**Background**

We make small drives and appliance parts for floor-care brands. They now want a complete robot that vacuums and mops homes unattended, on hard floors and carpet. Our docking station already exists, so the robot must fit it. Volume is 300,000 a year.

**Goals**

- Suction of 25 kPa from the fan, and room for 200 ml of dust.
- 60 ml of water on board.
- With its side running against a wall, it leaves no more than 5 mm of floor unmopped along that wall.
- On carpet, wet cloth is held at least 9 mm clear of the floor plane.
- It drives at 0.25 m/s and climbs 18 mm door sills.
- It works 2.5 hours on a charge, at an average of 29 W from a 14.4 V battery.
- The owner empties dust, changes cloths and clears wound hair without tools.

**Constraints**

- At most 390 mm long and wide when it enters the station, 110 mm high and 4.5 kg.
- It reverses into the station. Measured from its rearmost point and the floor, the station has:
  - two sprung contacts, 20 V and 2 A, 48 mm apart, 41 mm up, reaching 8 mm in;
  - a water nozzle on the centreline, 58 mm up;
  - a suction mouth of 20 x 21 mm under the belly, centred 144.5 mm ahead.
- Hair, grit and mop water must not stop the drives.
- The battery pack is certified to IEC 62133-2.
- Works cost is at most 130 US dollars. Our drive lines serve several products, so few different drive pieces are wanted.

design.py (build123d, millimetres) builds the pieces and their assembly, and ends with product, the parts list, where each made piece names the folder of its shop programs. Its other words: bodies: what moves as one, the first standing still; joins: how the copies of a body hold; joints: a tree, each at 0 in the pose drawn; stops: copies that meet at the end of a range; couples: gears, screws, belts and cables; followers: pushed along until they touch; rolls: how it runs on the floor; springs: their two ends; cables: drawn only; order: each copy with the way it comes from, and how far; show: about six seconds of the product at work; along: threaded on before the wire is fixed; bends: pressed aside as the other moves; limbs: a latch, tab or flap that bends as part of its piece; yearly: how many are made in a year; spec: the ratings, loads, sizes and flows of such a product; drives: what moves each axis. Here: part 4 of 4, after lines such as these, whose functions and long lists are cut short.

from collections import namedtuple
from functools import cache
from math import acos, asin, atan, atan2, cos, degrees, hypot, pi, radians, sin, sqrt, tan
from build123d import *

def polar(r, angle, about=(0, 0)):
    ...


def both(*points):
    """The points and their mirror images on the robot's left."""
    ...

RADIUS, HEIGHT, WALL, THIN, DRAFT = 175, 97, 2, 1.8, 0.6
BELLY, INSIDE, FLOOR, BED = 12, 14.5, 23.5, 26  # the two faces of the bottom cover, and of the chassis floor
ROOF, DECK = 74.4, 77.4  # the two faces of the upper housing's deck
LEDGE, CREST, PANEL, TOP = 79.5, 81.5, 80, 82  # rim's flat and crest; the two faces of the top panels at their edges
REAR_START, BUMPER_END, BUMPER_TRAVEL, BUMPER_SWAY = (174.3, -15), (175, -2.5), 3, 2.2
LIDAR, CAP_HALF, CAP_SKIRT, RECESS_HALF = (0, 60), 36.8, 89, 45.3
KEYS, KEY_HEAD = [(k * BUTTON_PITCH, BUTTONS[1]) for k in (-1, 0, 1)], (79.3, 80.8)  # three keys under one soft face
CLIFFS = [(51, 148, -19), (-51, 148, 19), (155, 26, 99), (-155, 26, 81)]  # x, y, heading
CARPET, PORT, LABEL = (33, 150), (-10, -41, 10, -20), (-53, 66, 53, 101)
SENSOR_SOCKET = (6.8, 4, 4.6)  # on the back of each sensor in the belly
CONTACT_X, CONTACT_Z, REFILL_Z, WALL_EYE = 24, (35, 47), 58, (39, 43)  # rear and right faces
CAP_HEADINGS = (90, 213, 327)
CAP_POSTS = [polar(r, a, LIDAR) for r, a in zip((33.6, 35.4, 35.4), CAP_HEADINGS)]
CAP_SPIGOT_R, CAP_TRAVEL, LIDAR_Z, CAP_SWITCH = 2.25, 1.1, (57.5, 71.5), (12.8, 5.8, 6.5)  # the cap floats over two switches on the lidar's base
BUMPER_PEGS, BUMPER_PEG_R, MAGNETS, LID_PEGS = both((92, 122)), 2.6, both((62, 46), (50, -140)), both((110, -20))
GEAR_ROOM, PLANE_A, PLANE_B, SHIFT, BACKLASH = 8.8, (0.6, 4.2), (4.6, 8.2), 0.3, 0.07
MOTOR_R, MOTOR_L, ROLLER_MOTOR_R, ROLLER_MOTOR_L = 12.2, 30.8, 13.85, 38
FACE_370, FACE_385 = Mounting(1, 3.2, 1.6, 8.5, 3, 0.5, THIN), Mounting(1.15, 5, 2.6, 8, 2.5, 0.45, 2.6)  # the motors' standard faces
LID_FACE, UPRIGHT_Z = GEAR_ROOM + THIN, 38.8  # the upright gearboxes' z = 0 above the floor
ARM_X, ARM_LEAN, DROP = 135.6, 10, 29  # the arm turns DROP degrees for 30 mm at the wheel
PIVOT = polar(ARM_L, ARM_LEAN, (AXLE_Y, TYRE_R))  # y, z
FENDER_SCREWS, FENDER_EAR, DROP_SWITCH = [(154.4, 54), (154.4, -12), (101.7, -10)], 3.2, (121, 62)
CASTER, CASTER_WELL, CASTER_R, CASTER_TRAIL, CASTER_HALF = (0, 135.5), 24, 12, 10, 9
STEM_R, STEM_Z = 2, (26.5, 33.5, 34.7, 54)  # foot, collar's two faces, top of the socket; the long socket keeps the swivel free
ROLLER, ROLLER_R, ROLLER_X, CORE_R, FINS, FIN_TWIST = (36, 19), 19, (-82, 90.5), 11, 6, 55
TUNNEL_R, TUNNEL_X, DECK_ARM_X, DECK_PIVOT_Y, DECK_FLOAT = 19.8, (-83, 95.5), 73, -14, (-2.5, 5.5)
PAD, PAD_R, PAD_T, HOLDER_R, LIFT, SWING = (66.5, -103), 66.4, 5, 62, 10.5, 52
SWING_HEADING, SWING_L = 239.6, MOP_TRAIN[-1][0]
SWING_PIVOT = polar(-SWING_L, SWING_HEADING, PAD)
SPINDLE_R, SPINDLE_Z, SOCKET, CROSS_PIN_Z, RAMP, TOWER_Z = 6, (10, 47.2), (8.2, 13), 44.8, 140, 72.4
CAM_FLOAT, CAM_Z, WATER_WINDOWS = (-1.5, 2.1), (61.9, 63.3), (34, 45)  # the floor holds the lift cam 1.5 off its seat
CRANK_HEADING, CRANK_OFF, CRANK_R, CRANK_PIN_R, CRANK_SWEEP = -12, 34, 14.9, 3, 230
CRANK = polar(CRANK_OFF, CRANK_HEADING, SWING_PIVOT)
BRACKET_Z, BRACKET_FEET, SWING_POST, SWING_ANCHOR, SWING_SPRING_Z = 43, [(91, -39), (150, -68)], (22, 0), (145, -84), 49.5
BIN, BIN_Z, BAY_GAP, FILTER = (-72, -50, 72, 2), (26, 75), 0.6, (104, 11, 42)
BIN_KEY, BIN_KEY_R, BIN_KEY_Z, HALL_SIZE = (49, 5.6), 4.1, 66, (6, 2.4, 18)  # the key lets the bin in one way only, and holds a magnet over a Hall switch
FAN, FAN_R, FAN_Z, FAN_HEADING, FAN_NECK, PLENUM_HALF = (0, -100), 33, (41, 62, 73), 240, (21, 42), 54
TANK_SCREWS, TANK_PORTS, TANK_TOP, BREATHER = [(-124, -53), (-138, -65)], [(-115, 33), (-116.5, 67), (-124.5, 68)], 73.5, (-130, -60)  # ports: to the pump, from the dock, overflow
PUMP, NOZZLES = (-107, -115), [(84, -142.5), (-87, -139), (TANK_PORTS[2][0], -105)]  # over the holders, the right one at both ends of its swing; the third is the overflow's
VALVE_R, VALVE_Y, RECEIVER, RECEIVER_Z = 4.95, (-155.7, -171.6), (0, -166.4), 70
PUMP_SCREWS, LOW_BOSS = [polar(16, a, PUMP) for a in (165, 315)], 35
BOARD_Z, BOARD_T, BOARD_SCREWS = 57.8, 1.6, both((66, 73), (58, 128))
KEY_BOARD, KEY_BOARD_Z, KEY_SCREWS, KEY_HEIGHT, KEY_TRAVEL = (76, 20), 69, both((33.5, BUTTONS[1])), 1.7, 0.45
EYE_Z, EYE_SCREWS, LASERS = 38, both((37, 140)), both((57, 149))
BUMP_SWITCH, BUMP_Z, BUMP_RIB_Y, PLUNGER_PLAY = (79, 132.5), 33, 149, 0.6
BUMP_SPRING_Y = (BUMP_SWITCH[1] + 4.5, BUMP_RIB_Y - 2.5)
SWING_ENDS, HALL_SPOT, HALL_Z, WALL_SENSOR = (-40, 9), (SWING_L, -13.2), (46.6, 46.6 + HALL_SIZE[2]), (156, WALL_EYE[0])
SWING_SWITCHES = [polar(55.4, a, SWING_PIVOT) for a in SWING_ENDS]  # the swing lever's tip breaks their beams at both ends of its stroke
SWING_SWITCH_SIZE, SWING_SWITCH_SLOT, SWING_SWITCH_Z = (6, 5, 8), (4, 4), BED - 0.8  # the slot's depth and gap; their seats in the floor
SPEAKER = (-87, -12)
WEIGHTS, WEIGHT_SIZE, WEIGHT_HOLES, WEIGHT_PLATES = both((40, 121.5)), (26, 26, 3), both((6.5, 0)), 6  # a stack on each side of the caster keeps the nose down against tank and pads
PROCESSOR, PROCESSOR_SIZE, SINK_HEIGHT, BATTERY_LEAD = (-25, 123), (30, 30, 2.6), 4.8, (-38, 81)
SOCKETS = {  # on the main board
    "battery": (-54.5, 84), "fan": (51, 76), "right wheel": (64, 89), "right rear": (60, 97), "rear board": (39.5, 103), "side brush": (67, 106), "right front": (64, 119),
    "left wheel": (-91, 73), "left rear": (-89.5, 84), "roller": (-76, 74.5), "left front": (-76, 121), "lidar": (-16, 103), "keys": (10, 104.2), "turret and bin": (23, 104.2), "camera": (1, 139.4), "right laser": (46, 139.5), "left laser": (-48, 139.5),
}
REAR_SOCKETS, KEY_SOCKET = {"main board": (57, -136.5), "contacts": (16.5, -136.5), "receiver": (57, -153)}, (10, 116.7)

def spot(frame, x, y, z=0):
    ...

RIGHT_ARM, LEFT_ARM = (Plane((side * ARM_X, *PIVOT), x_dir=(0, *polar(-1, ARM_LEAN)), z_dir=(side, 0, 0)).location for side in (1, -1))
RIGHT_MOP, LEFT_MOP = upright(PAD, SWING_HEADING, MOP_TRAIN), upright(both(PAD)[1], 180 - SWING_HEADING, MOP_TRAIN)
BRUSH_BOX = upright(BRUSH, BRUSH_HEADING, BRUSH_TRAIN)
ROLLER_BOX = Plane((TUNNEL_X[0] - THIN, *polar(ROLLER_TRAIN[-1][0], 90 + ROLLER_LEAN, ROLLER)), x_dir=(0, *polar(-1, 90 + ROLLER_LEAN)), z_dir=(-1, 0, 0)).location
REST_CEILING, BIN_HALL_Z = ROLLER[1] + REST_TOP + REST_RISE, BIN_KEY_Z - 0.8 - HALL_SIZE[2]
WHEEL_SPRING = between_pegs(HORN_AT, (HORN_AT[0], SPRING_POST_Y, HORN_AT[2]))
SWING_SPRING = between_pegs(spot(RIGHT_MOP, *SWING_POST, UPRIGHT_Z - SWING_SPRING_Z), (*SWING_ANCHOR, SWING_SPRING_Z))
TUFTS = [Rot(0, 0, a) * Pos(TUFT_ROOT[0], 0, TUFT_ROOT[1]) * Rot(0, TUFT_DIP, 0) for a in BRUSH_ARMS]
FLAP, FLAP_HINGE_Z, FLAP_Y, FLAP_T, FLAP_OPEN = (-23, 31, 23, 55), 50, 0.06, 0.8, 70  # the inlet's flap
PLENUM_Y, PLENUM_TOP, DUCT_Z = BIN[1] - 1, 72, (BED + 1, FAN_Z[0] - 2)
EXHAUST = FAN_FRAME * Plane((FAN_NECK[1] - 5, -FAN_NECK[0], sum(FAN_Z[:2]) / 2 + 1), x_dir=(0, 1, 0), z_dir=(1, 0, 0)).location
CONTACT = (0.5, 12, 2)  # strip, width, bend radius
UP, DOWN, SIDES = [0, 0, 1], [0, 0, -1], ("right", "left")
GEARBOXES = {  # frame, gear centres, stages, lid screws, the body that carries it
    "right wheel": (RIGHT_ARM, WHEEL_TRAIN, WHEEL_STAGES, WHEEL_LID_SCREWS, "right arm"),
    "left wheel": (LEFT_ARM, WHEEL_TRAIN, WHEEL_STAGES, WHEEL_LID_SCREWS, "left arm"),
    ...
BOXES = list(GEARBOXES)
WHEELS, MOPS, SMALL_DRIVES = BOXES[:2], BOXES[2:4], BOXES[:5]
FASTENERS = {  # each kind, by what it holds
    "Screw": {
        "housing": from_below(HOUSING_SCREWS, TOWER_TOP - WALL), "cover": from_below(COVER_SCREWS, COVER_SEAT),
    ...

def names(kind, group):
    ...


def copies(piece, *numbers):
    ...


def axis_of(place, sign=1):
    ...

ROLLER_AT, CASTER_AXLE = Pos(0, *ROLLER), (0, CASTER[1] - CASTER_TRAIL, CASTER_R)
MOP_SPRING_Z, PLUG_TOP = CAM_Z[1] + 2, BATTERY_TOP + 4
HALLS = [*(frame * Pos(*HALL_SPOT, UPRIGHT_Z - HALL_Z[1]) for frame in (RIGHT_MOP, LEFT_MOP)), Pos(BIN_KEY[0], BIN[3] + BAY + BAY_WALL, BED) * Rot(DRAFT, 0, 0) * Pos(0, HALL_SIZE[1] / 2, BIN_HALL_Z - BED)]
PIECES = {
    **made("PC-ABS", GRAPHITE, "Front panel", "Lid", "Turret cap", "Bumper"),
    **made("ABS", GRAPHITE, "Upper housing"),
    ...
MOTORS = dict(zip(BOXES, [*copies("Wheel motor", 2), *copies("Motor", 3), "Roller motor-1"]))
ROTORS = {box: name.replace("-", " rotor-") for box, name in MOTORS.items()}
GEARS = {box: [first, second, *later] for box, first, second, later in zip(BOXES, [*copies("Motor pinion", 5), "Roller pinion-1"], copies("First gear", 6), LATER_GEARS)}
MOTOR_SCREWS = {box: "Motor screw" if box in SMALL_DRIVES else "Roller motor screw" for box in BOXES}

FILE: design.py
TUBS = dict(zip(BOXES, ["Right wheel arm-1", "Left wheel arm-1", "Mop case-1", "Mop case-2", "Brush case-1", "Roller gear case-1"]))
LIDS = dict(zip(BOXES, ["Arm cover-1", "Arm cover-2", "Swing arm-1", "Left mop base-1", "Brush case lid-1", "Roller gear lid-1"]))
SHAFTS = {box: [f"{box} motor", *(f"{box} gear {k}" for k in range(1, len(GEARS[box]) - 1)), box] for box in BOXES}


def rings(name, k):
    return [f"{name} bearing inner ring-{k}", f"{name} bearing outer ring-{k}"]


def casing(box):
    return [TUBS[box], LIDS[box], MOTORS[box], *names("Gear pin", box), *names("Small screw", box), *names(MOTOR_SCREWS[box], box)]


def hinge(name, on, at, axis, moves=None, **more):
    return {"name": name, "type": "hinge", "on": on, "moves": moves or name, "at": list(at), "axis": axis, **more}


def slide(name, on, at, axis, travel, **more):
    return {"name": name, "type": "slide", "on": on, "moves": name, "at": list(at), "axis": axis, "range": travel, **more}


KEY_NAMES, CAP_SCREWS = ("spot key", "power key", "home key"), names("Flange screw", "cap")
BODIES = {
    "frame": ["Chassis-1"],
    **{shaft: [name] for box in BOXES for shaft, name in zip(SHAFTS[box], GEARS[box])},
    "swing arm": [*casing("right pad"), "Swing shutter-1", "Drag collar-1", "Garter spring-1", "Hall switch-1", "Mop spring-1", *names("Flange screw", "swing arm"), *copies("Mop bearing outer ring", 2)],
    "deck": [*casing("roller"), "Roller deck-1", "Inlet duct-1", "Roller guard-1", "Scraper strip-1", "Roller end cap-1", "Roller bearing inner ring-1", "Axle bearing outer ring-3", *names("Small screw", "gear case")],
    "swing crank": ["Swing crank-1", "Swing motor shaft-1"],
    "caster": ["Caster fork-1", "Caster stem-1", "Grip ring-1", "Caster pin-1"], "caster roller": ["Caster roller-1"],
    **{name: [f"Key-{k}"] for k, name in enumerate(KEY_NAMES, 1)},
    "turret cap": ["Turret cap-1", *CAP_SCREWS], **{f"cap switch {k}": [f"Cap switch plunger-{k}"] for k in (1, 2)}, "lidar": ["Lidar head-1"], "fan": ["Fan impeller-1"],
    "bumper": ["Bumper-1", "Bumper strip-1", "Sensor window-1", *names("Small screw", "strip")],
    "lid": ["Lid-1", *copies("Lid magnet", 5, 6, 7, 8)], "bin": ["Dust bin-1", "Bin lid-1", "Bin handle-1", "Bin magnet-1", "Bin seal-1", "Filter-1", "Filter gasket-1", "Inlet flap-1", "Emptying flap-1"],
}
BODIES["side brush"] += ["Side brush-1", *copies("Bristle tuft", 3), *copies("Brush magnet", 2)]
BODIES["roller"] += ["Roller core-1", "Roller fins-1", "Roller bearing outer ring-1", "Axle bearing inner ring-3"]

JOINTS = [
    *(hinge(f"{side} suspension", "frame", spot(frame, 0, 0), [1, 0, 0], f"{side} arm", range=[0, DROP], lifted=True) for side, frame in zip(SIDES, (RIGHT_ARM, LEFT_ARM))),
    hinge("pad swing", "frame", (*SWING_PIVOT, BED), UP, "swing arm", range=[0, SWING]),
    hinge("swing crank", "frame", (*CRANK, BRACKET_Z), UP, range=[0, CRANK_SWEEP]),
    hinge("deck float", "frame", (0, DECK_PIVOT_Y, ROLLER[1]), [1, 0, 0], "deck", range=list(DECK_FLOAT), lifted=True),  # at 0 the roller lies on the floor
    hinge("caster swivel", "frame", (*CASTER, STEM_Z[3] - 5), UP, "caster"), hinge("caster roller", "caster", CASTER_AXLE, [1, 0, 0]),
    hinge("lidar", "frame", (*LIDAR, 70), UP), hinge("fan", "frame", (*FAN, FAN_Z[1]), UP),
    slide("bumper", "frame", (0, BUMPER_PEGS[0][1], LEDGE), [0, -1, 0], [0, BUMPER_TRAVEL]),
    *(slide(name, "frame", (*KEYS[k], DECK), DOWN, [0, KEY_TRAVEL], holds_by=[f"Key-{k + 1}", "Button strip-1"]) for k, name in enumerate(KEY_NAMES)),  # each hangs in the soft face, which bends with it and lifts it back
    slide("turret cap", "frame", (*LIDAR, DECK), DOWN, [0, CAP_TRAVEL]),  # a knock from ahead tips it on to its rear posts
    *(slide(f"cap switch {k}", "frame", (*CAP_POSTS[k], LIDAR_Z[1]), DOWN, [0, CAP_TRAVEL]) for k in (1, 2)),
    slide("lid", "frame", (0, -40, TOP), UP, [0, 90], loose=True),
    slide("bin", "frame", (0, -24, BIN_Z[1]), UP, [0, 58], comes_out=True, holds_by="hand", after={"lid": 90}),  # its weight and its gaskets' friction keep it in
]
JOINS = [
    ["Sensor window-1", "Bumper-1", "glue"], ["Rear window-1", "Upper housing-1", "glue"],
    *([switch, "Lidar base-1", "glue"] for switch in copies("Cap switch", 2)),
    *([f"Lid magnet-{k}", "Upper housing-1" if k < 5 else "Lid-1", "glue"] for k in range(1, 9)),
    ["Caster stem-1", "Caster fork-1", "press"], ["Caster pin-1", "Caster fork-1", "press"],
    ["Roller fins-1", "Roller core-1", "overmould"], ["Roller bearing outer ring-1", "Roller core-1", "press"], ["Roller bearing inner ring-1", "Roller end cap-1", "press"],
    ["Axle bearing inner ring-3", "Roller gear-1", "press"], ["Axle bearing outer ring-3", "Roller gear case-1", "press"],
    ["Roller guard-1", "Roller deck-1", "snap"], ["Scraper strip-1", "Roller guard-1", "glue"], ["Inlet duct-1", "Roller deck-1", "press"],
    *(["Side brush-1", tuft, "overmould"] for tuft in copies("Bristle tuft", 3)),
    ["Brush magnet-1", "Brush gear-1", "press"], ["Brush magnet-2", "Side brush-1", "press"], ["Brush magnet-2", "Brush magnet-1", "magnet"],
    ["Swing crank-1", "Swing motor shaft-1", "press"], ["Swing shutter-1", "Swing arm-1", "press"],  # the lever under the crank and the cover under the shutter also keep them on
    ["Bin lid-1", "Dust bin-1", "snap"], ["Bin seal-1", "Bin lid-1", "glue"], ["Filter gasket-1", "Filter-1", "glue"],
    ["Bin handle-1", "Bin lid-1", "weld"], ["Bin magnet-1", "Dust bin-1", "glue"], ["Inlet flap-1", "Dust bin-1", "glue"],
    ["Emptying flap-1", "Dust bin-1", "glue"],  # along its rear edge only
    ["Bay seal-1", "Fan duct-1", "glue"], ["Fan seal-1", "Fan duct-1", "glue"], ["Vent patch-1", "Water tank-1", "glue"],
    ["Exhaust duct-1", "Fan-1", "glue"], ["Exhaust foam-1", "Exhaust duct-1", "glue"], ["Water tank-1", "Tank base-1", "weld"],
    *([fitting, "Water tank-1", "glue"] for fitting in [*copies("Hose barb", 2), "Overflow valve-1", "Level sensor-1"]),
    ["Processor module-1", "Main board-1", "solder"], ["Heat sink-1", "Processor module-1", "glue"],
    *([eye, "Sensor bracket-1", "glue"] for eye in ["Camera-1", *copies("Line laser", 2)]),
    *([pad, "Chassis-1", "glue"] for pad in ("Duct gasket-1", "Battery cushion-1")),
    *([fitting, "Chassis-1", "glue"] for fitting in ("Battery plug-1", "Refill valve-1")),
    *([sensor, "Chassis-1", "glue"] for sensor in ["Wall sensor-1", "Carpet sensor-1", "Dock receiver-1", "Hall switch-3", *copies("Cliff sensor", 4), *copies("Optical switch", 2), *copies("Swing switch", 2)]),
]
COUPLES, SPRING_SEATS = [], [{"copy": "Swing spring-1", "from": ["swing arm", SWING_SPRING[0]], "to": ["frame", SWING_SPRING[1]]}]
SPRING_SEATS += [{"copy": f"Cap spring-{k}", "from": ["frame", [*p, DECK]], "to": ["turret cap", [*p, TOP]]} for k, p in enumerate(CAP_POSTS, 1)]
STOPS = [
    *({"joint": "deck float", "at": end, "between": ["Roller deck-1", other]} for end, other in zip(DECK_FLOAT, ("Bottom cover-1", "Chassis-1"))),
    {"joint": "pad swing", "at": SWING, "between": ["Swing arm-1", "Chassis-1"]},
    *({"joint": "bumper", "at": end, "between": ["Bumper-1", "Upper housing-1"]} for end in (0, BUMPER_TRAVEL)),
    *({"joint": name, "at": end, "between": [f"Key-{k}", other]} for k, name in enumerate(KEY_NAMES, 1) for end, other in ((0, "Button strip-1"), (KEY_TRAVEL, "Key board-1"))),
    *({"joint": "turret cap", "at": end, "between": [CAP_SCREWS[0], other]} for end, other in ((0, "Upper housing-1"), (CAP_TRAVEL, "Lidar base-1"))),
    {"joint": "bin", "at": 0, "between": ["Dust bin-1", "Chassis-1"]},
]
FOLLOWERS = [{"joint": "pad swing", "between": ["Swing arm-1", "Swing crank-1"], "toward": 1}]
FOLLOWERS += [{"joint": f"cap switch {k}", "between": [f"Cap switch plunger-{k}", CAP_SCREWS[k]], "toward": -1} for k in (1, 2)]

for box, (frame, train, stages, _, carrier) in GEARBOXES.items():
    shafts, gears = SHAFTS[box], GEARS[box]
    BODIES[shafts[0]].append(ROTORS[box])
    JOINS.append([gears[0], ROTORS[box], "press"])
    JOINTS += [hinge(shaft, carrier, spot(frame, *centre, GEAR_ROOM / 2), axis_of(frame)) for shaft, centre in zip(shafts, train)]
    COUPLES += [{"follows": shafts[k], "drive": shafts[k + 1], "ratio": -large / small, "between": gears[k:k + 2]} for k, (m, small, large) in reversed(list(enumerate(stages)))]

for k, (side, hand) in enumerate(zip(SIDES, (1, -1)), 1):
    wheel, mop, (x, y), plunger = f"{side} wheel", f"{side} pad", (hand * PAD[0], PAD[1]), (hand * BUMP_SWITCH[0], BUMP_SPRING_Y[0], BUMP_Z)
    cam, pin = f"{side.title()} lift cam-1", f"Cross pin-{k}"
    BODIES[f"{side} arm"] = [*casing(wheel), f"Axle bearing outer ring-{k}"]
    BODIES[wheel] += [f"Wheel-{k}", f"Tyre-{k}", f"Axle bearing inner ring-{k}", *names("Screw", wheel)]
    BODIES[mop] += copies("Mop bearing inner ring", 2 * k - 1, 2 * k)
    BODIES[f"{side} spindle"] = [f"{name}-{k}" for name in ("Mop spindle", "Cross pin", "Lift magnet", "Pad holder", "Pad magnet", "Hook and loop", "Mop pad")]
    BODIES[f"{side} cam"] = [cam, f"Spring seat-{k}"]
    BODIES[f"{side} plunger"] = [f"Bumper plunger-{k}", *names("Flange screw", f"{side} plunger")]
    JOINTS += [
        {"name": f"{side} pad lift", "type": "screw", "on": mop, "moves": f"{side} spindle", "at": [x, y, CROSS_PIN_Z], "axis": UP, "pitch": -hand * LIFT * 360 / RAMP, "range": sorted([0, -hand * RAMP])},  # the pad stays down until the cam has seated
        slide(f"{side} cam", mop, (x, y, CROSS_PIN_Z), UP, list(CAM_FLOAT)),
        slide(f"{side} plunger", "frame", plunger, [0, -1, 0], [-PLUNGER_PLAY, BUMPER_TRAVEL]),
    ]
    JOINS += [
        [f"Tyre-{k}", f"Wheel-{k}", "overmould"], [f"Axle bearing inner ring-{k}", f"Axle gear-{k}", "press"], [f"Axle bearing outer ring-{k}", TUBS[wheel], "press"],
        *([f"Mop bearing inner ring-{n}", GEARS[mop][-1], "press"] for n in (2 * k - 1, 2 * k)),
        [f"Mop bearing outer ring-{2 * k - 1}", TUBS[mop], "press"], [f"Mop bearing outer ring-{2 * k}", LIDS[mop], "press"], [f"Hall switch-{k}", TUBS[mop], "glue"],
        [f"Garter spring-{k}", f"Drag collar-{k}", "clamp"], [pin, f"Mop spindle-{k}", "press"], [f"Lift magnet-{k}", f"Mop spindle-{k}", "glue"], [f"Pad magnet-{k}", f"Pad holder-{k}", "glue"], [f"Pad magnet-{k}", f"Mop spindle-{k}", "magnet"],
        [f"Spring seat-{k}", cam, "rests"],  # it stands still with the spring while the cam turns under its point
        [f"Hook and loop-{k}", f"Pad holder-{k}", "glue"], [f"Mop pad-{k}", f"Hook and loop-{k}", "sew"],
    ]
    STOPS += [{"joint": f"{side} suspension", "at": 0, "between": [TUBS[wheel], f"{side.title()} wheel housing-1"]}, {"joint": f"{side} suspension", "at": DROP, "between": [TUBS[wheel], "Chassis-1"]}]
    STOPS += [{"joint": f"{side} pad lift", "at": end, "between": [pin, GEARS[mop][-1]]} for end in (0, -hand * RAMP)]
    STOPS += [{"joint": f"{side} cam", "at": end, "between": pair} for end, pair in zip(CAM_FLOAT, ([cam, GEARS[mop][-1]], [f"Spring seat-{k}", TUBS[mop]]))]
    FOLLOWERS += [{"joint": f"{side} plunger", "between": [f"Bumper plunger-{k}", "Bumper-1"], "toward": -1}, {"joint": f"{side} cam", "between": [cam, pin], "toward": -1}]
    SPRING_SEATS += [
        {"copy": f"Suspension spring-{k}", "from": [f"{side} arm", both(WHEEL_SPRING[0])[k - 1]], "to": ["frame", both(WHEEL_SPRING[1])[k - 1]]},
        {"copy": f"Mop spring-{k}", "from": [f"{side} cam", [x, y, MOP_SPRING_Z]], "to": [GEARBOXES[mop][4], [x, y, TOWER_Z]]},
        {"copy": f"Bumper spring-{k}", "from": ["frame", plunger], "to": [f"{side} plunger", [plunger[0], BUMP_SPRING_Y[1], BUMP_Z]]},
    ]


def put(pieces, way=None, travel=100):
    return {"put": [pieces] if isinstance(pieces, str) else pieces, **({"from": way, "travel": travel} if way else {})}


def drive(kind, holds):
    return put(names(kind, holds), axis_of(FASTENERS[kind][holds][0]), 60)


def group(name, steps, way, travel=110):
    return [{"group": name, "steps": steps}, put("@" + name, way, travel)]


def gearbox(box, early, gear_order, lid=None):
    """Motor, pinion and pins go into the tub, then the gears, the lowest first, then the lid."""
    frame = GEARBOXES[box][0]
    inward, back = axis_of(frame), axis_of(frame, -1)
    return [put(TUBS[box]), put([MOTORS[box], ROTORS[box]], back, 40), drive(MOTOR_SCREWS[box], box), put(GEARS[box][0], inward, 20), put(names("Gear pin", box), inward, 20),
            *early, *(put(GEARS[box][k], inward, 45) for k in gear_order), *(lid or [put(LIDS[box], inward, 45)]), drive("Small screw", box)]


def wheel_module(k):
    box = WHEELS[k - 1]
    inboard = axis_of(GEARBOXES[box][0], -1)
    wheel = group(f"{box} with tyre", [put(f"Wheel-{k}"), put(f"Tyre-{k}", inboard, 30)], inboard, 70)
    return group(f"{box} module", [*gearbox(box, [put(rings("Axle", k), axis_of(GEARBOXES[box][0]), 35)], (1, 3, 2, 4)), *wheel, drive("Screw", box)], UP)


def mop_module(k):
    box = MOPS[k - 1]
    across = [*polar(1, SWING_HEADING if k == 1 else 180 - SWING_HEADING), 0]
    spindle = group(f"{box} spindle", [put(f"Mop spindle-{k}"), put(f"Cross pin-{k}", across, 25), put(f"Lift magnet-{k}", UP, 10)], UP, 60)
    output = group(f"{box} output", [put(GEARS[box][3]), *spindle, put(f"{SIDES[k - 1].title()} lift cam-1", UP, 25), put(f"Spring seat-{k}", UP, 20), put(f"Mop spring-{k}", UP, 20)], DOWN, 70)
    lid = group(f"{box} lid", [put(LIDS[box]), *group(f"{box} brake", [put(f"Drag collar-{k}"), put(f"Garter spring-{k}", DOWN, 10)], UP, 20), put(rings("Mop", 2 * k), UP, 20)], DOWN, 40)
    return group(f"{box} module", [*gearbox(box, [put(rings("Mop", 2 * k - 1), DOWN, 30), *output], (1, 2), lid), put(f"Hall switch-{k}", UP, 50)], UP)


def bumper_switch(k):
    side = SIDES[k - 1]
    return group(f"{side} bumper switch", [put(f"Bumper switch-{k}"), put(f"Bumper spring-{k}", AHEAD, 30), put(f"Bumper plunger-{k}", AHEAD, 30), drive("Flange screw", f"{side} plunger")], UP)


LEFT, RIGHT, AHEAD, BEHIND = [-1, 0, 0], [1, 0, 0], [0, 1, 0], [0, -1, 0]
ORDER = [
    put("Chassis-1"), put("Battery plug-1", UP), put(["Battery cushion-1", *copies("Cliff sensor", 4), "Carpet sensor-1"], DOWN), put(copies("Charging contact", 2), UP), drive("Small screw", "contacts"),
    *mop_module(2), drive("Screw", "left mop"), *mop_module(1), put("Swing shutter-1", DOWN), put("Swing cover-1", DOWN), drive("Small screw", "swing cover"),
    put([*copies("Optical switch", 2), "Swing switch-2", "Hall switch-3", "Refill valve-1"], UP), put("Dock receiver-1", UP),
    {"put": ["Swing switch-1"], "path": [[0, 0, 0.9], [*polar(SWING_SWITCH_SLOT[0], SWING_ENDS[0]), 0], [0, 0, 100]]},  # over the lever's tip, then down into its seat
    *group("swing drive", [put("Swing bracket-1"), put(["Swing motor-1", "Swing motor shaft-1"], UP, 30), drive("Swing motor screw", "swing motor"), put("Swing crank-1", DOWN, 20)], UP),
    drive("Screw", "bracket"), put("Swing spring-1", UP), drive("Flange screw", "swing arm"), drive("Flange screw", "swing anchor"),
    put("Duct gasket-1", UP), *group("fan duct", [put("Fan duct-1"), put("Bay seal-1", AHEAD, 10), put("Fan seal-1", UP, 50)], UP), drive("Small screw", "duct"), put(copies("Fan mount", 3), UP),
    *group("fan unit", [put(["Fan-1", "Fan impeller-1"]), put("Exhaust duct-1", axis_of(EXHAUST), 20), put("Exhaust foam-1", axis_of(EXHAUST), 20)], UP), drive("Screw", "fan"),
    *group("tank", [put("Tank base-1"), put("Water tank-1", UP, 30), put([*copies("Hose barb", 2), "Overflow valve-1", "Level sensor-1"], BEHIND, 15), put("Vent patch-1", UP, 10)], UP), drive("Screw", "tank"),
    put("Water pump-1", UP), drive("Screw", "pump"), put("Rear board-1", UP), drive("Small screw", "rear board"), put("Speaker-1", UP), drive("Small screw", "speaker"),
    *group("caster unit", [put("Caster fork-1"), put("Caster stem-1", UP, 20), put("Caster roller-1", DOWN, 30), put("Caster pin-1", RIGHT, 45), put("Grip ring-1", UP, 10)], DOWN),
    *group("deck unit", [put("Roller deck-1"), *group("roller drive", gearbox("roller", [put(rings("Axle", 3), LEFT, 20)], (1, 2, 3)), LEFT, 60), drive("Small screw", "gear case")], DOWN),
    {"put": ["Inlet duct-1"], "path": [[0, -20, 0], [0, 0, 70]]},
    *group("brush drive", [*gearbox("side brush", [], (1, 3, 2)), put("Brush magnet-1", DOWN, 20)], UP), drive("Screw", "brush case"),
    *wheel_module(1), *wheel_module(2), put(["Right wheel housing-1", "Left wheel housing-1"], UP), drive("Screw", "wheel housings"), put(copies("Suspension spring", 2), UP),
    *(put(copies("Weight plate", 2 * k + 1, 2 * k + 2), UP) for k in range(WEIGHT_PLATES)), drive("Weight screw", "weight"), put("Wall sensor-1", UP),
    *bumper_switch(1), *bumper_switch(2), drive("Small screw", "switches"),
    *group("front sensors", [put("Sensor bracket-1"), put(["Camera-1", *copies("Line laser", 2)], UP, 30)], UP), drive("Screw", "sensors"),
    *group("board unit", [put("Main board-1"), put("Processor module-1", UP, 20), put("Heat sink-1", UP, 20)], UP), drive("Small screw", "main board"), put(["Lidar base-1", "Lidar head-1"], UP), drive("Screw", "lidar"),
    *(put([f"Cap switch-{k}", f"Cap switch plunger-{k}"], UP) for k in (1, 2)),
    *group("top", [  # all leads and hoses are plugged in before it; its one lead, the keys', is long enough to plug in with the top held over the chassis
        put("Upper housing-1"), put(copies("Lid magnet", 4), UP, 20), put("Rear window-1", DOWN, 80),
        put("Key board-1", DOWN, 70), drive("Small screw", "key board"), put(copies("Cap spring", 3), UP, 20), put("Turret cap-1", UP, 30), drive("Flange screw", "cap"),
        *group("bumper unit", [put("Bumper-1"), put("Sensor window-1", BEHIND, 40)], UP), *group("keys", [put("Button strip-1"), put(copies("Key", 3), DOWN, 15)], UP, 30), put("Front panel-1", UP, 40), drive("Small screw", "panel"),
    ], UP), drive("Screw", "housing"), put("Bumper strip-1", DOWN), drive("Small screw", "strip"),
    put("Battery-1", DOWN), put("Bottom cover-1", DOWN), drive("Screw", "cover"),
    {"group": "roller unit", "steps": [put("Roller core-1"), put("Roller fins-1", RIGHT, 180), put(rings("Roller", 1), RIGHT, 15), put("Roller end cap-1", RIGHT, 15)]},
    {"put": ["@roller unit"], "path": [[5.6, 0, 0], [0, 0, -60]]},
    *group("guard", [put("Roller guard-1"), put("Scraper strip-1", DOWN, 10)], DOWN, 40),
    *group("brush", [put("Side brush-1"), *(put(f"Bristle tuft-{k + 1}", [round(v, 6) for v in place.x_axis.direction], 15) for k, place in enumerate(TUFTS)), put("Brush magnet-2", UP, 20)], DOWN, 30),
    *(step for k in (1, 2) for step in group(f"mop {k}", [put(f"Pad holder-{k}"), put(f"Pad magnet-{k}", UP, 10), *group(f"cloth {k}", [put(f"Mop pad-{k}"), put(f"Hook and loop-{k}", UP, 10)], DOWN, 15)], DOWN, 40)),
    *group("bin unit", [
        put("Dust bin-1"), put("Emptying flap-1", DOWN, 10), put("Bin magnet-1", UP, 15), {"put": ["Inlet flap-1"], "path": [[0, -10, 0], [0, 0, 60]]},
        *group("filter unit", [put("Filter-1"), put("Filter gasket-1", BEHIND, 10)], UP, 60),
        *group("bin top", [put("Bin lid-1"), put("Bin handle-1", UP, 10), put("Bin seal-1", DOWN, 25)], UP, 30),
    ], UP, 80),
    *group("lid unit", [put("Lid-1"), put(copies("Lid magnet", 5, 6, 7, 8), DOWN, 10)], UP, 40),
]


def cable(d, way, finish, aside=0):
    """A cable along corner points, or a little aside of them; a body's name among the points holds those after it."""
    body, corners = "frame", []
    for item in way:
        if isinstance(item, str):
            body = item
        else:
            corners.append((body, Vector(item)))
    ways = [(b - a).normalized() for (_, a), (_, b) in zip(corners, corners[1:])]
    side = ways[0].cross(ways[1]).normalized() * aside if aside else Vector()
    through = [(corners[0][0], corners[0][1] + side, ways[0])]
    for (body, at), come, go in zip(corners[1:], ways, ways[1:]):
        short = max((3.4 * d + 3 * abs(aside)) * tan(radians(come.get_angle(go) / 2)), 1)
        through.append((body, at - come * short + side, come))
        side -= (come + go) * (side.dot(go) / (1 + come.dot(go)))  # carried round the bend without twist
        through.append((body, at + go * short + side, go))
    through.append((corners[-1][0], corners[-1][1] + side, ways[-1]))
    return {"d": d, "finish": finish, "through": [[body, [round(v, 2) for v in at], [round(v, 4) for v in way]] for body, at, way in through]}


def lead(d, *way):
    """A lead's supply and return wire side by side; its signal wires run with them."""
    return [cable(d, way, "red rubber", d / 2), cable(d, way, "black rubber", -d / 2)]


def hose(*way):
    return [cable(3, way, "clear")]


def plugged(socket, z, pin=0):
    """From a socket of the main board straight up to z."""
    x, y = SOCKETS[socket]
    return (x + pin, y, BOARD_Z + BOARD_T), (x + pin, y, z)


def right_rear(lane):
    return *plugged("right rear", 67, 1.9 * lane), (62 + 1.9 * lane, 62, 67), (95 + 1.9 * lane, 20, 63), (95 + 1.9 * lane, -28, 63)


def left_rear(lane):
    return *plugged("left rear", 69, 1.9 * lane), (-101.4, 56, 66 + 2.1 * lane), (-101.4, 0, 66 + 2.1 * lane)


def wheel_leads(side, hand):
    motor = lead(POWER, *plugged(f"{side} wheel", 68.5), (hand * 70, 55, 68.5), (hand * 76, PIVOT[0] - 4, PIVOT[1] + 4), (hand * 87, *PIVOT), f"{side} arm", (hand * (ARM_X - THIN - MOTOR_L - 6), *PIVOT))
    return motor, lead(SIGNAL, *plugged(f"{side} wheel", 65, 3), (hand * 73, 62, 65), (hand * 88, 65, 42), (hand * 92, 62, 31), (hand * (DROP_SWITCH[0] - 3), DROP_SWITCH[1], 30))


# Rails:  pack 14.4 V, 8 A through a 10 A fuse and a power switch, which the power key or the dock turns on and the controller holds;
#         5 V 2 A from a step-down converter;  3.3 V 0.4 A from a regulator;
#         dock 20 V 2 A through the rear contacts to the charger on the rear board, 16.8 V 1.5 A, which reads the pack's thermistor (24 AWG, PH plugs).
# 14.4 V: a DRV8870 bridge each for both wheels, both pads, side brush and swing motor (pulsed to 12 V; limited to 0.7 A at the wheels, 0.18 A at the swing, else 1 A; 26 AWG, GH plugs),
#         and for the roller (1.8 A; 24 AWG, PH plug); the fan with its own driver (4.2 A, PWM and tacho; 20 AWG, VH plug).
# 5 V:    processor module, lidar (ZH plug, which fits no 3.3 V socket), camera (flat flex), speaker amplifier, and the pump through a MOSFET.
# 3.3 V:  motor controller, gyro, keys and line lasers; to the controller's inputs go the wheel encoders and drop switches (wheel looms),
#         Hall, swing, wall, water level and side cliff sensors (rear looms), bumper switches, front cliff and carpet sensors (front looms),
#         cap switches and the bin's Hall switch (turret loom), and the dock receiver. A loom's branches share its supply pins by crimped splices.
# Stop:   there is no stop button; a key, a dropped wheel, a cliff, a missing bin or a stall takes the bridges' inputs low.
#         A stall shows in the encoders of wheels and swing, and in the currents of roller, side brush and pads. No axis has a brake.
FLEX, SIGNAL, POWER, MEDIUM, HEAVY = 0.3, 0.8, 1, 1.4, 1.7  # over the insulation
MOTOR_END, SENSOR_END, KEY_LEAD_Z = UPRIGHT_Z + THIN + MOTOR_L + 0.6, FLOOR + SENSOR_SOCKET[2], KEY_BOARD_Z + BOARD_T + SIGNAL / 2
SWITCH_ENDS = both(polar(CAP_SWITCH[0] / 2, CAP_HEADINGS[2] + 90, CAP_POSTS[2]))
on_rear = lambda socket, z, pin=0: [(REAR_SOCKETS[socket][0] + pin, REAR_SOCKETS[socket][1], h) for h in (LOW_BOSS + BOARD_T, z)]
down_to = lambda point, z, end: [(*point[:2], z), (*point[:2], end)]
LEADS = [
    lead(HEAVY, *down_to(BATTERY_LEAD, PLUG_TOP, 67.2), (SOCKETS["battery"][0] - 5, SOCKETS["battery"][1], BOARD_Z + BOARD_T + HEAVY / 2)),
    lead(HEAVY, (*SOCKETS["fan"], BOARD_Z + BOARD_T + HEAVY / 2), (51, 66, 61), (51, 56, 64), (62, 36, 67), (83, 10, 67), (83, -44, 67), (69, -62, 67), (*polar(20, 29, FAN), 67)),
    lead(MEDIUM, *plugged("rear board", 71), (47, 62, 71), (83, 10, 71), (83, -44, 71), (69, -62, 71), (44, -80, 71), *on_rear("main board", 60)[::-1]),
    *wheel_leads("right", 1), *wheel_leads("left", -1),
    lead(MEDIUM, *plugged("roller", 69), (-50, 56, 68), (-39, 42, 61), (-35.4, *spot(ROLLER_BOX, 0, 0)[1:]), "deck", spot(ROLLER_BOX, 0, 0, -FACE_385.plate - ROLLER_MOTOR_L)),
    lead(POWER, *plugged("side brush", MOTOR_END), spot(BRUSH_BOX, -4, 0, UPRIGHT_Z - MOTOR_END)),
    lead(POWER, *right_rear(-3), (89.5, -45, MOTOR_END), "swing arm", (*polar(3, 90, SWING_PIVOT), MOTOR_END)),
    lead(SIGNAL, *right_rear(-2), (92, -45, MOTOR_END), "swing arm", (92, -62, MOTOR_END), (88, -80, MOTOR_END), (87, -104, MOTOR_END), *down_to(spot(RIGHT_MOP, *HALL_SPOT), MOTOR_END, HALL_Z[1])),
    lead(POWER, *right_rear(-1), (97, -43, 63), (106, -52, 66), (CRANK[0], -55, 69), (CRANK[0], CRANK[1] + 5, 69)),
    lead(SIGNAL, *right_rear(0), (99, -43, 60), (108, -49, 58), (137, -57, 58), *down_to(SWING_SWITCHES[0], 58, SWING_SWITCH_Z + SWING_SWITCH_SIZE[2])),
    lead(SIGNAL, *right_rear(1), (100, -43, 57), (108, -47, 56), *down_to(SWING_SWITCHES[1], 56, SWING_SWITCH_Z + SWING_SWITCH_SIZE[2])),
    lead(SIGNAL, *right_rear(2), (100, -44.5, 60), (155, -44.5, 60), *down_to(CLIFFS[2], 57, SENSOR_END)),
    lead(SIGNAL, *right_rear(3), (101, -44.5, 62), (157, -44.5, 62), *down_to(WALL_SENSOR, 60, BED + 22)),
    lead(POWER, *left_rear(2), (-96, -40, MOTOR_END), (*polar(3, 90, both(SWING_PIVOT)[1]), MOTOR_END)),
    lead(SIGNAL, *left_rear(1), (-83, -20, 66), (-83, -44, 66), (-69, -62, 66), (-55, -78, 70), *down_to(spot(LEFT_MOP, *HALL_SPOT), 70, HALL_Z[1])),
    lead(POWER, *left_rear(0), (-101.4, -40, 65), (-105.2, -54, 64), (-105.2, -100, 64), (PUMP[0], PUMP[1] + 5, 64)),
    lead(SIGNAL, *left_rear(-1), (-101.4, -42.9, 61), (-155.5, -42.9, 61), *down_to(CLIFFS[3], 57, SENSOR_END)),
    lead(SIGNAL, *left_rear(-2), *down_to(SPEAKER, 52, BED + 10)),
    lead(SIGNAL, *left_rear(-3), (-101.4, -40, 58), (-105.2, -54, 56), (-105.2, -97, 56), (TANK_PORTS[2][0], -97, 56), (TANK_PORTS[2][0], -91.7, 56)),
    lead(SIGNAL, *plugged("turret and bin", 70), (38, 90, 70), (39.5, 56, 70), (*SWITCH_ENDS[0], 70)),
    lead(SIGNAL, *plugged("turret and bin", 70, -1.6), (-34, 100.5, 70), (-40, 85, 70), (-39.5, 56, 70), (*SWITCH_ENDS[1], 70)),
    lead(SIGNAL, *plugged("turret and bin", 67, 1.6), (40, 90, 67), (43, 56, 60), (BIN_KEY[0], 25, 60), spot(HALLS[2], 0, HALL_SIZE[1] / 2, 60 - BIN_HALL_Z)),
    lead(SIGNAL, *plugged("right front", 66, 2), *down_to((BUMP_SWITCH[0], 131), 66, BUMP_Z + 5)),
    lead(SIGNAL, *plugged("right front", 66), *down_to((68, 140), 66, 33), *down_to(CLIFFS[0], 33, SENSOR_END)),
    lead(SIGNAL, *plugged("right front", 66, -2), *down_to((70, 138.5), 68, 35), (58, 144, 35), *down_to(CARPET, 35, SENSOR_END)),
    lead(SIGNAL, *plugged("left front", 66, -2), *down_to((-82, 133), 66, BUMP_Z + 5)),
    lead(SIGNAL, *plugged("left front", 66, 1), *down_to((-69, 143), 66, 33), *down_to(CLIFFS[1], 33, SENSOR_END)),
    *(lead(SIGNAL, *plugged(f"{side} laser", 65.5), *down_to(laser, 65.5, 56)) for side, laser in zip(SIDES, LASERS)),
    [cable(FLEX, [(*SOCKETS["camera"], BOARD_Z + BOARD_T + 0.6), *down_to((SOCKETS["camera"][0], 155), BOARD_Z + BOARD_T + 0.6, 56)], "#b8762a plastic")],
    lead(POWER, *plugged("lidar", 68), (SOCKETS["lidar"][0], 89, 68)),
    lead(SIGNAL, *plugged("keys", KEY_LEAD_Z), *((*p, KEY_LEAD_Z) for p in ((-72, 102), (-72, 110.5), (KEY_SOCKET[0], 110.5), KEY_SOCKET))),  # its loop lets the top lift 170
    [cable(MEDIUM, [*on_rear("contacts", 52, -1), *down_to((CONTACT_X + 4, -163), 52, CONTACT_Z[0] - 2 + CONTACT[0])], "red rubber")],
    [cable(MEDIUM, [*on_rear("contacts", 50, 1), (8, -160, 50), *down_to((4 - CONTACT_X, -162), 50, CONTACT_Z[0] - 2 + CONTACT[0])], "black rubber")],
    lead(SIGNAL, *on_rear("receiver", 66), (22, RECEIVER[1] + 1, RECEIVER_Z + 2), (8, RECEIVER[1], RECEIVER_Z + 2)),
    hose((-10, -161, REFILL_Z), (-17, -161, REFILL_Z), (-35, -158, 69), (-85, -142, 69), (TANK_PORTS[1][0], -120, TANK_PORTS[1][1]), (TANK_PORTS[1][0], -94, TANK_PORTS[1][1])),
    hose((TANK_PORTS[0][0], -94.3, TANK_PORTS[0][1]), (TANK_PORTS[0][0], PUMP[1] + 13, TANK_PORTS[0][1])),
    hose((TANK_PORTS[2][0], -94, TANK_PORTS[2][1]), *down_to(NOZZLES[2], TANK_PORTS[2][1], BED + 7)),
    hose(*down_to((PUMP[0], PUMP[1] - 8.5), BED + 21, 58), *down_to(NOZZLES[1], 58, BED + 7)),
    hose(*down_to((PUMP[0] + 7.5, PUMP[1] + 4.5), BED + 21, 70), (-70, -128, 70), (0, -136, 70), *down_to(NOZZLES[0], 70, BED + 7)),
]
CABLES = [wire for wires in LEADS for wire in wires]
AIR_WAYS = [
    ([0, ROLLER[0] - 11, 42], [0, BIN[1] + 22, 45]), ([0, PLENUM_Y - 6, 50], [round(v, 1) for v in spot(EXHAUST, 0, 0, 25)]),
]

product = {
    "name": "Robot vacuum and mop",
    "yearly": 300000,
    "pieces": PIECES, "bodies": BODIES, "joins": JOINS, "joints": JOINTS, "stops": STOPS, "couples": COUPLES, "followers": FOLLOWERS,
    "limbs": [{"name": "inlet flap", "of": "Inlet flap-1", "box": [[FLAP[0] - 1, -2, FLAP[1] - 1], [FLAP[2] + 1, 1, FLAP_HINGE_Z]], "at": [0, FLAP_Y - FLAP_T / 2, FLAP_HINGE_Z], "axis": LEFT, "range": [0, FLAP_OPEN]}],
    "springs": SPRING_SEATS, "bends": [["Inlet duct-1", "Dust bin-1"]], "cables": CABLES, "order": ORDER,
    "rolls": {"along": AHEAD, "wheels": [["right wheel", "Tyre-1"], ["left wheel", "Tyre-2"], ["caster roller", "Caster roller-1"]]},
    "drives": [
        *({"joint": box, "by": [MOTORS[box], ROTORS[box]], "rated": rated, "peak": peak, "speed": speed}
          for box, (rated, peak, speed) in zip(BOXES, [(0.28, 0.556, 440)] * 2 + [(0.16, 0.3, 1070)] * 2 + [(0.04, 0.1, 1200), (0.06, 0.1, 7180)])),
        {"joint": "swing crank", "by": ["Swing motor-1", "Swing motor shaft-1"], "rated": 0.15, "peak": 0.3, "speed": 180},
        {"joint": "lidar", "by": ["Lidar base-1", "Lidar head-1"], "rated": 0.002, "peak": 0.005, "speed": 2160},
        {"joint": "fan", "by": ["Fan-1", "Fan impeller-1"], "rated": 0.006, "peak": 0.009, "speed": 432000},
    ],
    "show": [
        {"move": {"roll": 250, "lidar": 720, "side brush": -720, "roller": 1440, "right pad": 540, "left pad": -540, "fan": 1440}, "seconds": 2, "steady": True},
        {"move": {"roll": 450, "swing crank": CRANK_SWEEP, "lidar": 1440, "side brush": -1440, "roller": 2880, "right pad": 1080, "left pad": -1080}, "seconds": 2, "steady": True},
        {"move": {"swing crank": 0, "right pad": 1080 - RAMP, "left pad": RAMP - 1080, "right pad lift": -RAMP, "left pad lift": RAMP, "lidar": 1800}, "seconds": 1.2},
        {"move": {"roll": 520, "bumper": BUMPER_TRAVEL, "lidar": 2160, "side brush": -1800, "roller": 3600}, "seconds": 0.8},
    ],
    "spec": {"size": [2 * RADIUS, 2 * RADIUS, HEIGHT], "grams": 3910, "volts": 14.4, "watts": 29, "run_hours": 2.5,
             "flows": [{"of": "air", "bar": 0.25, "in": start, "out": end, "bore": 8, "open": {"inlet flap": FLAP_OPEN}} for start, end in AIR_WAYS]},
}
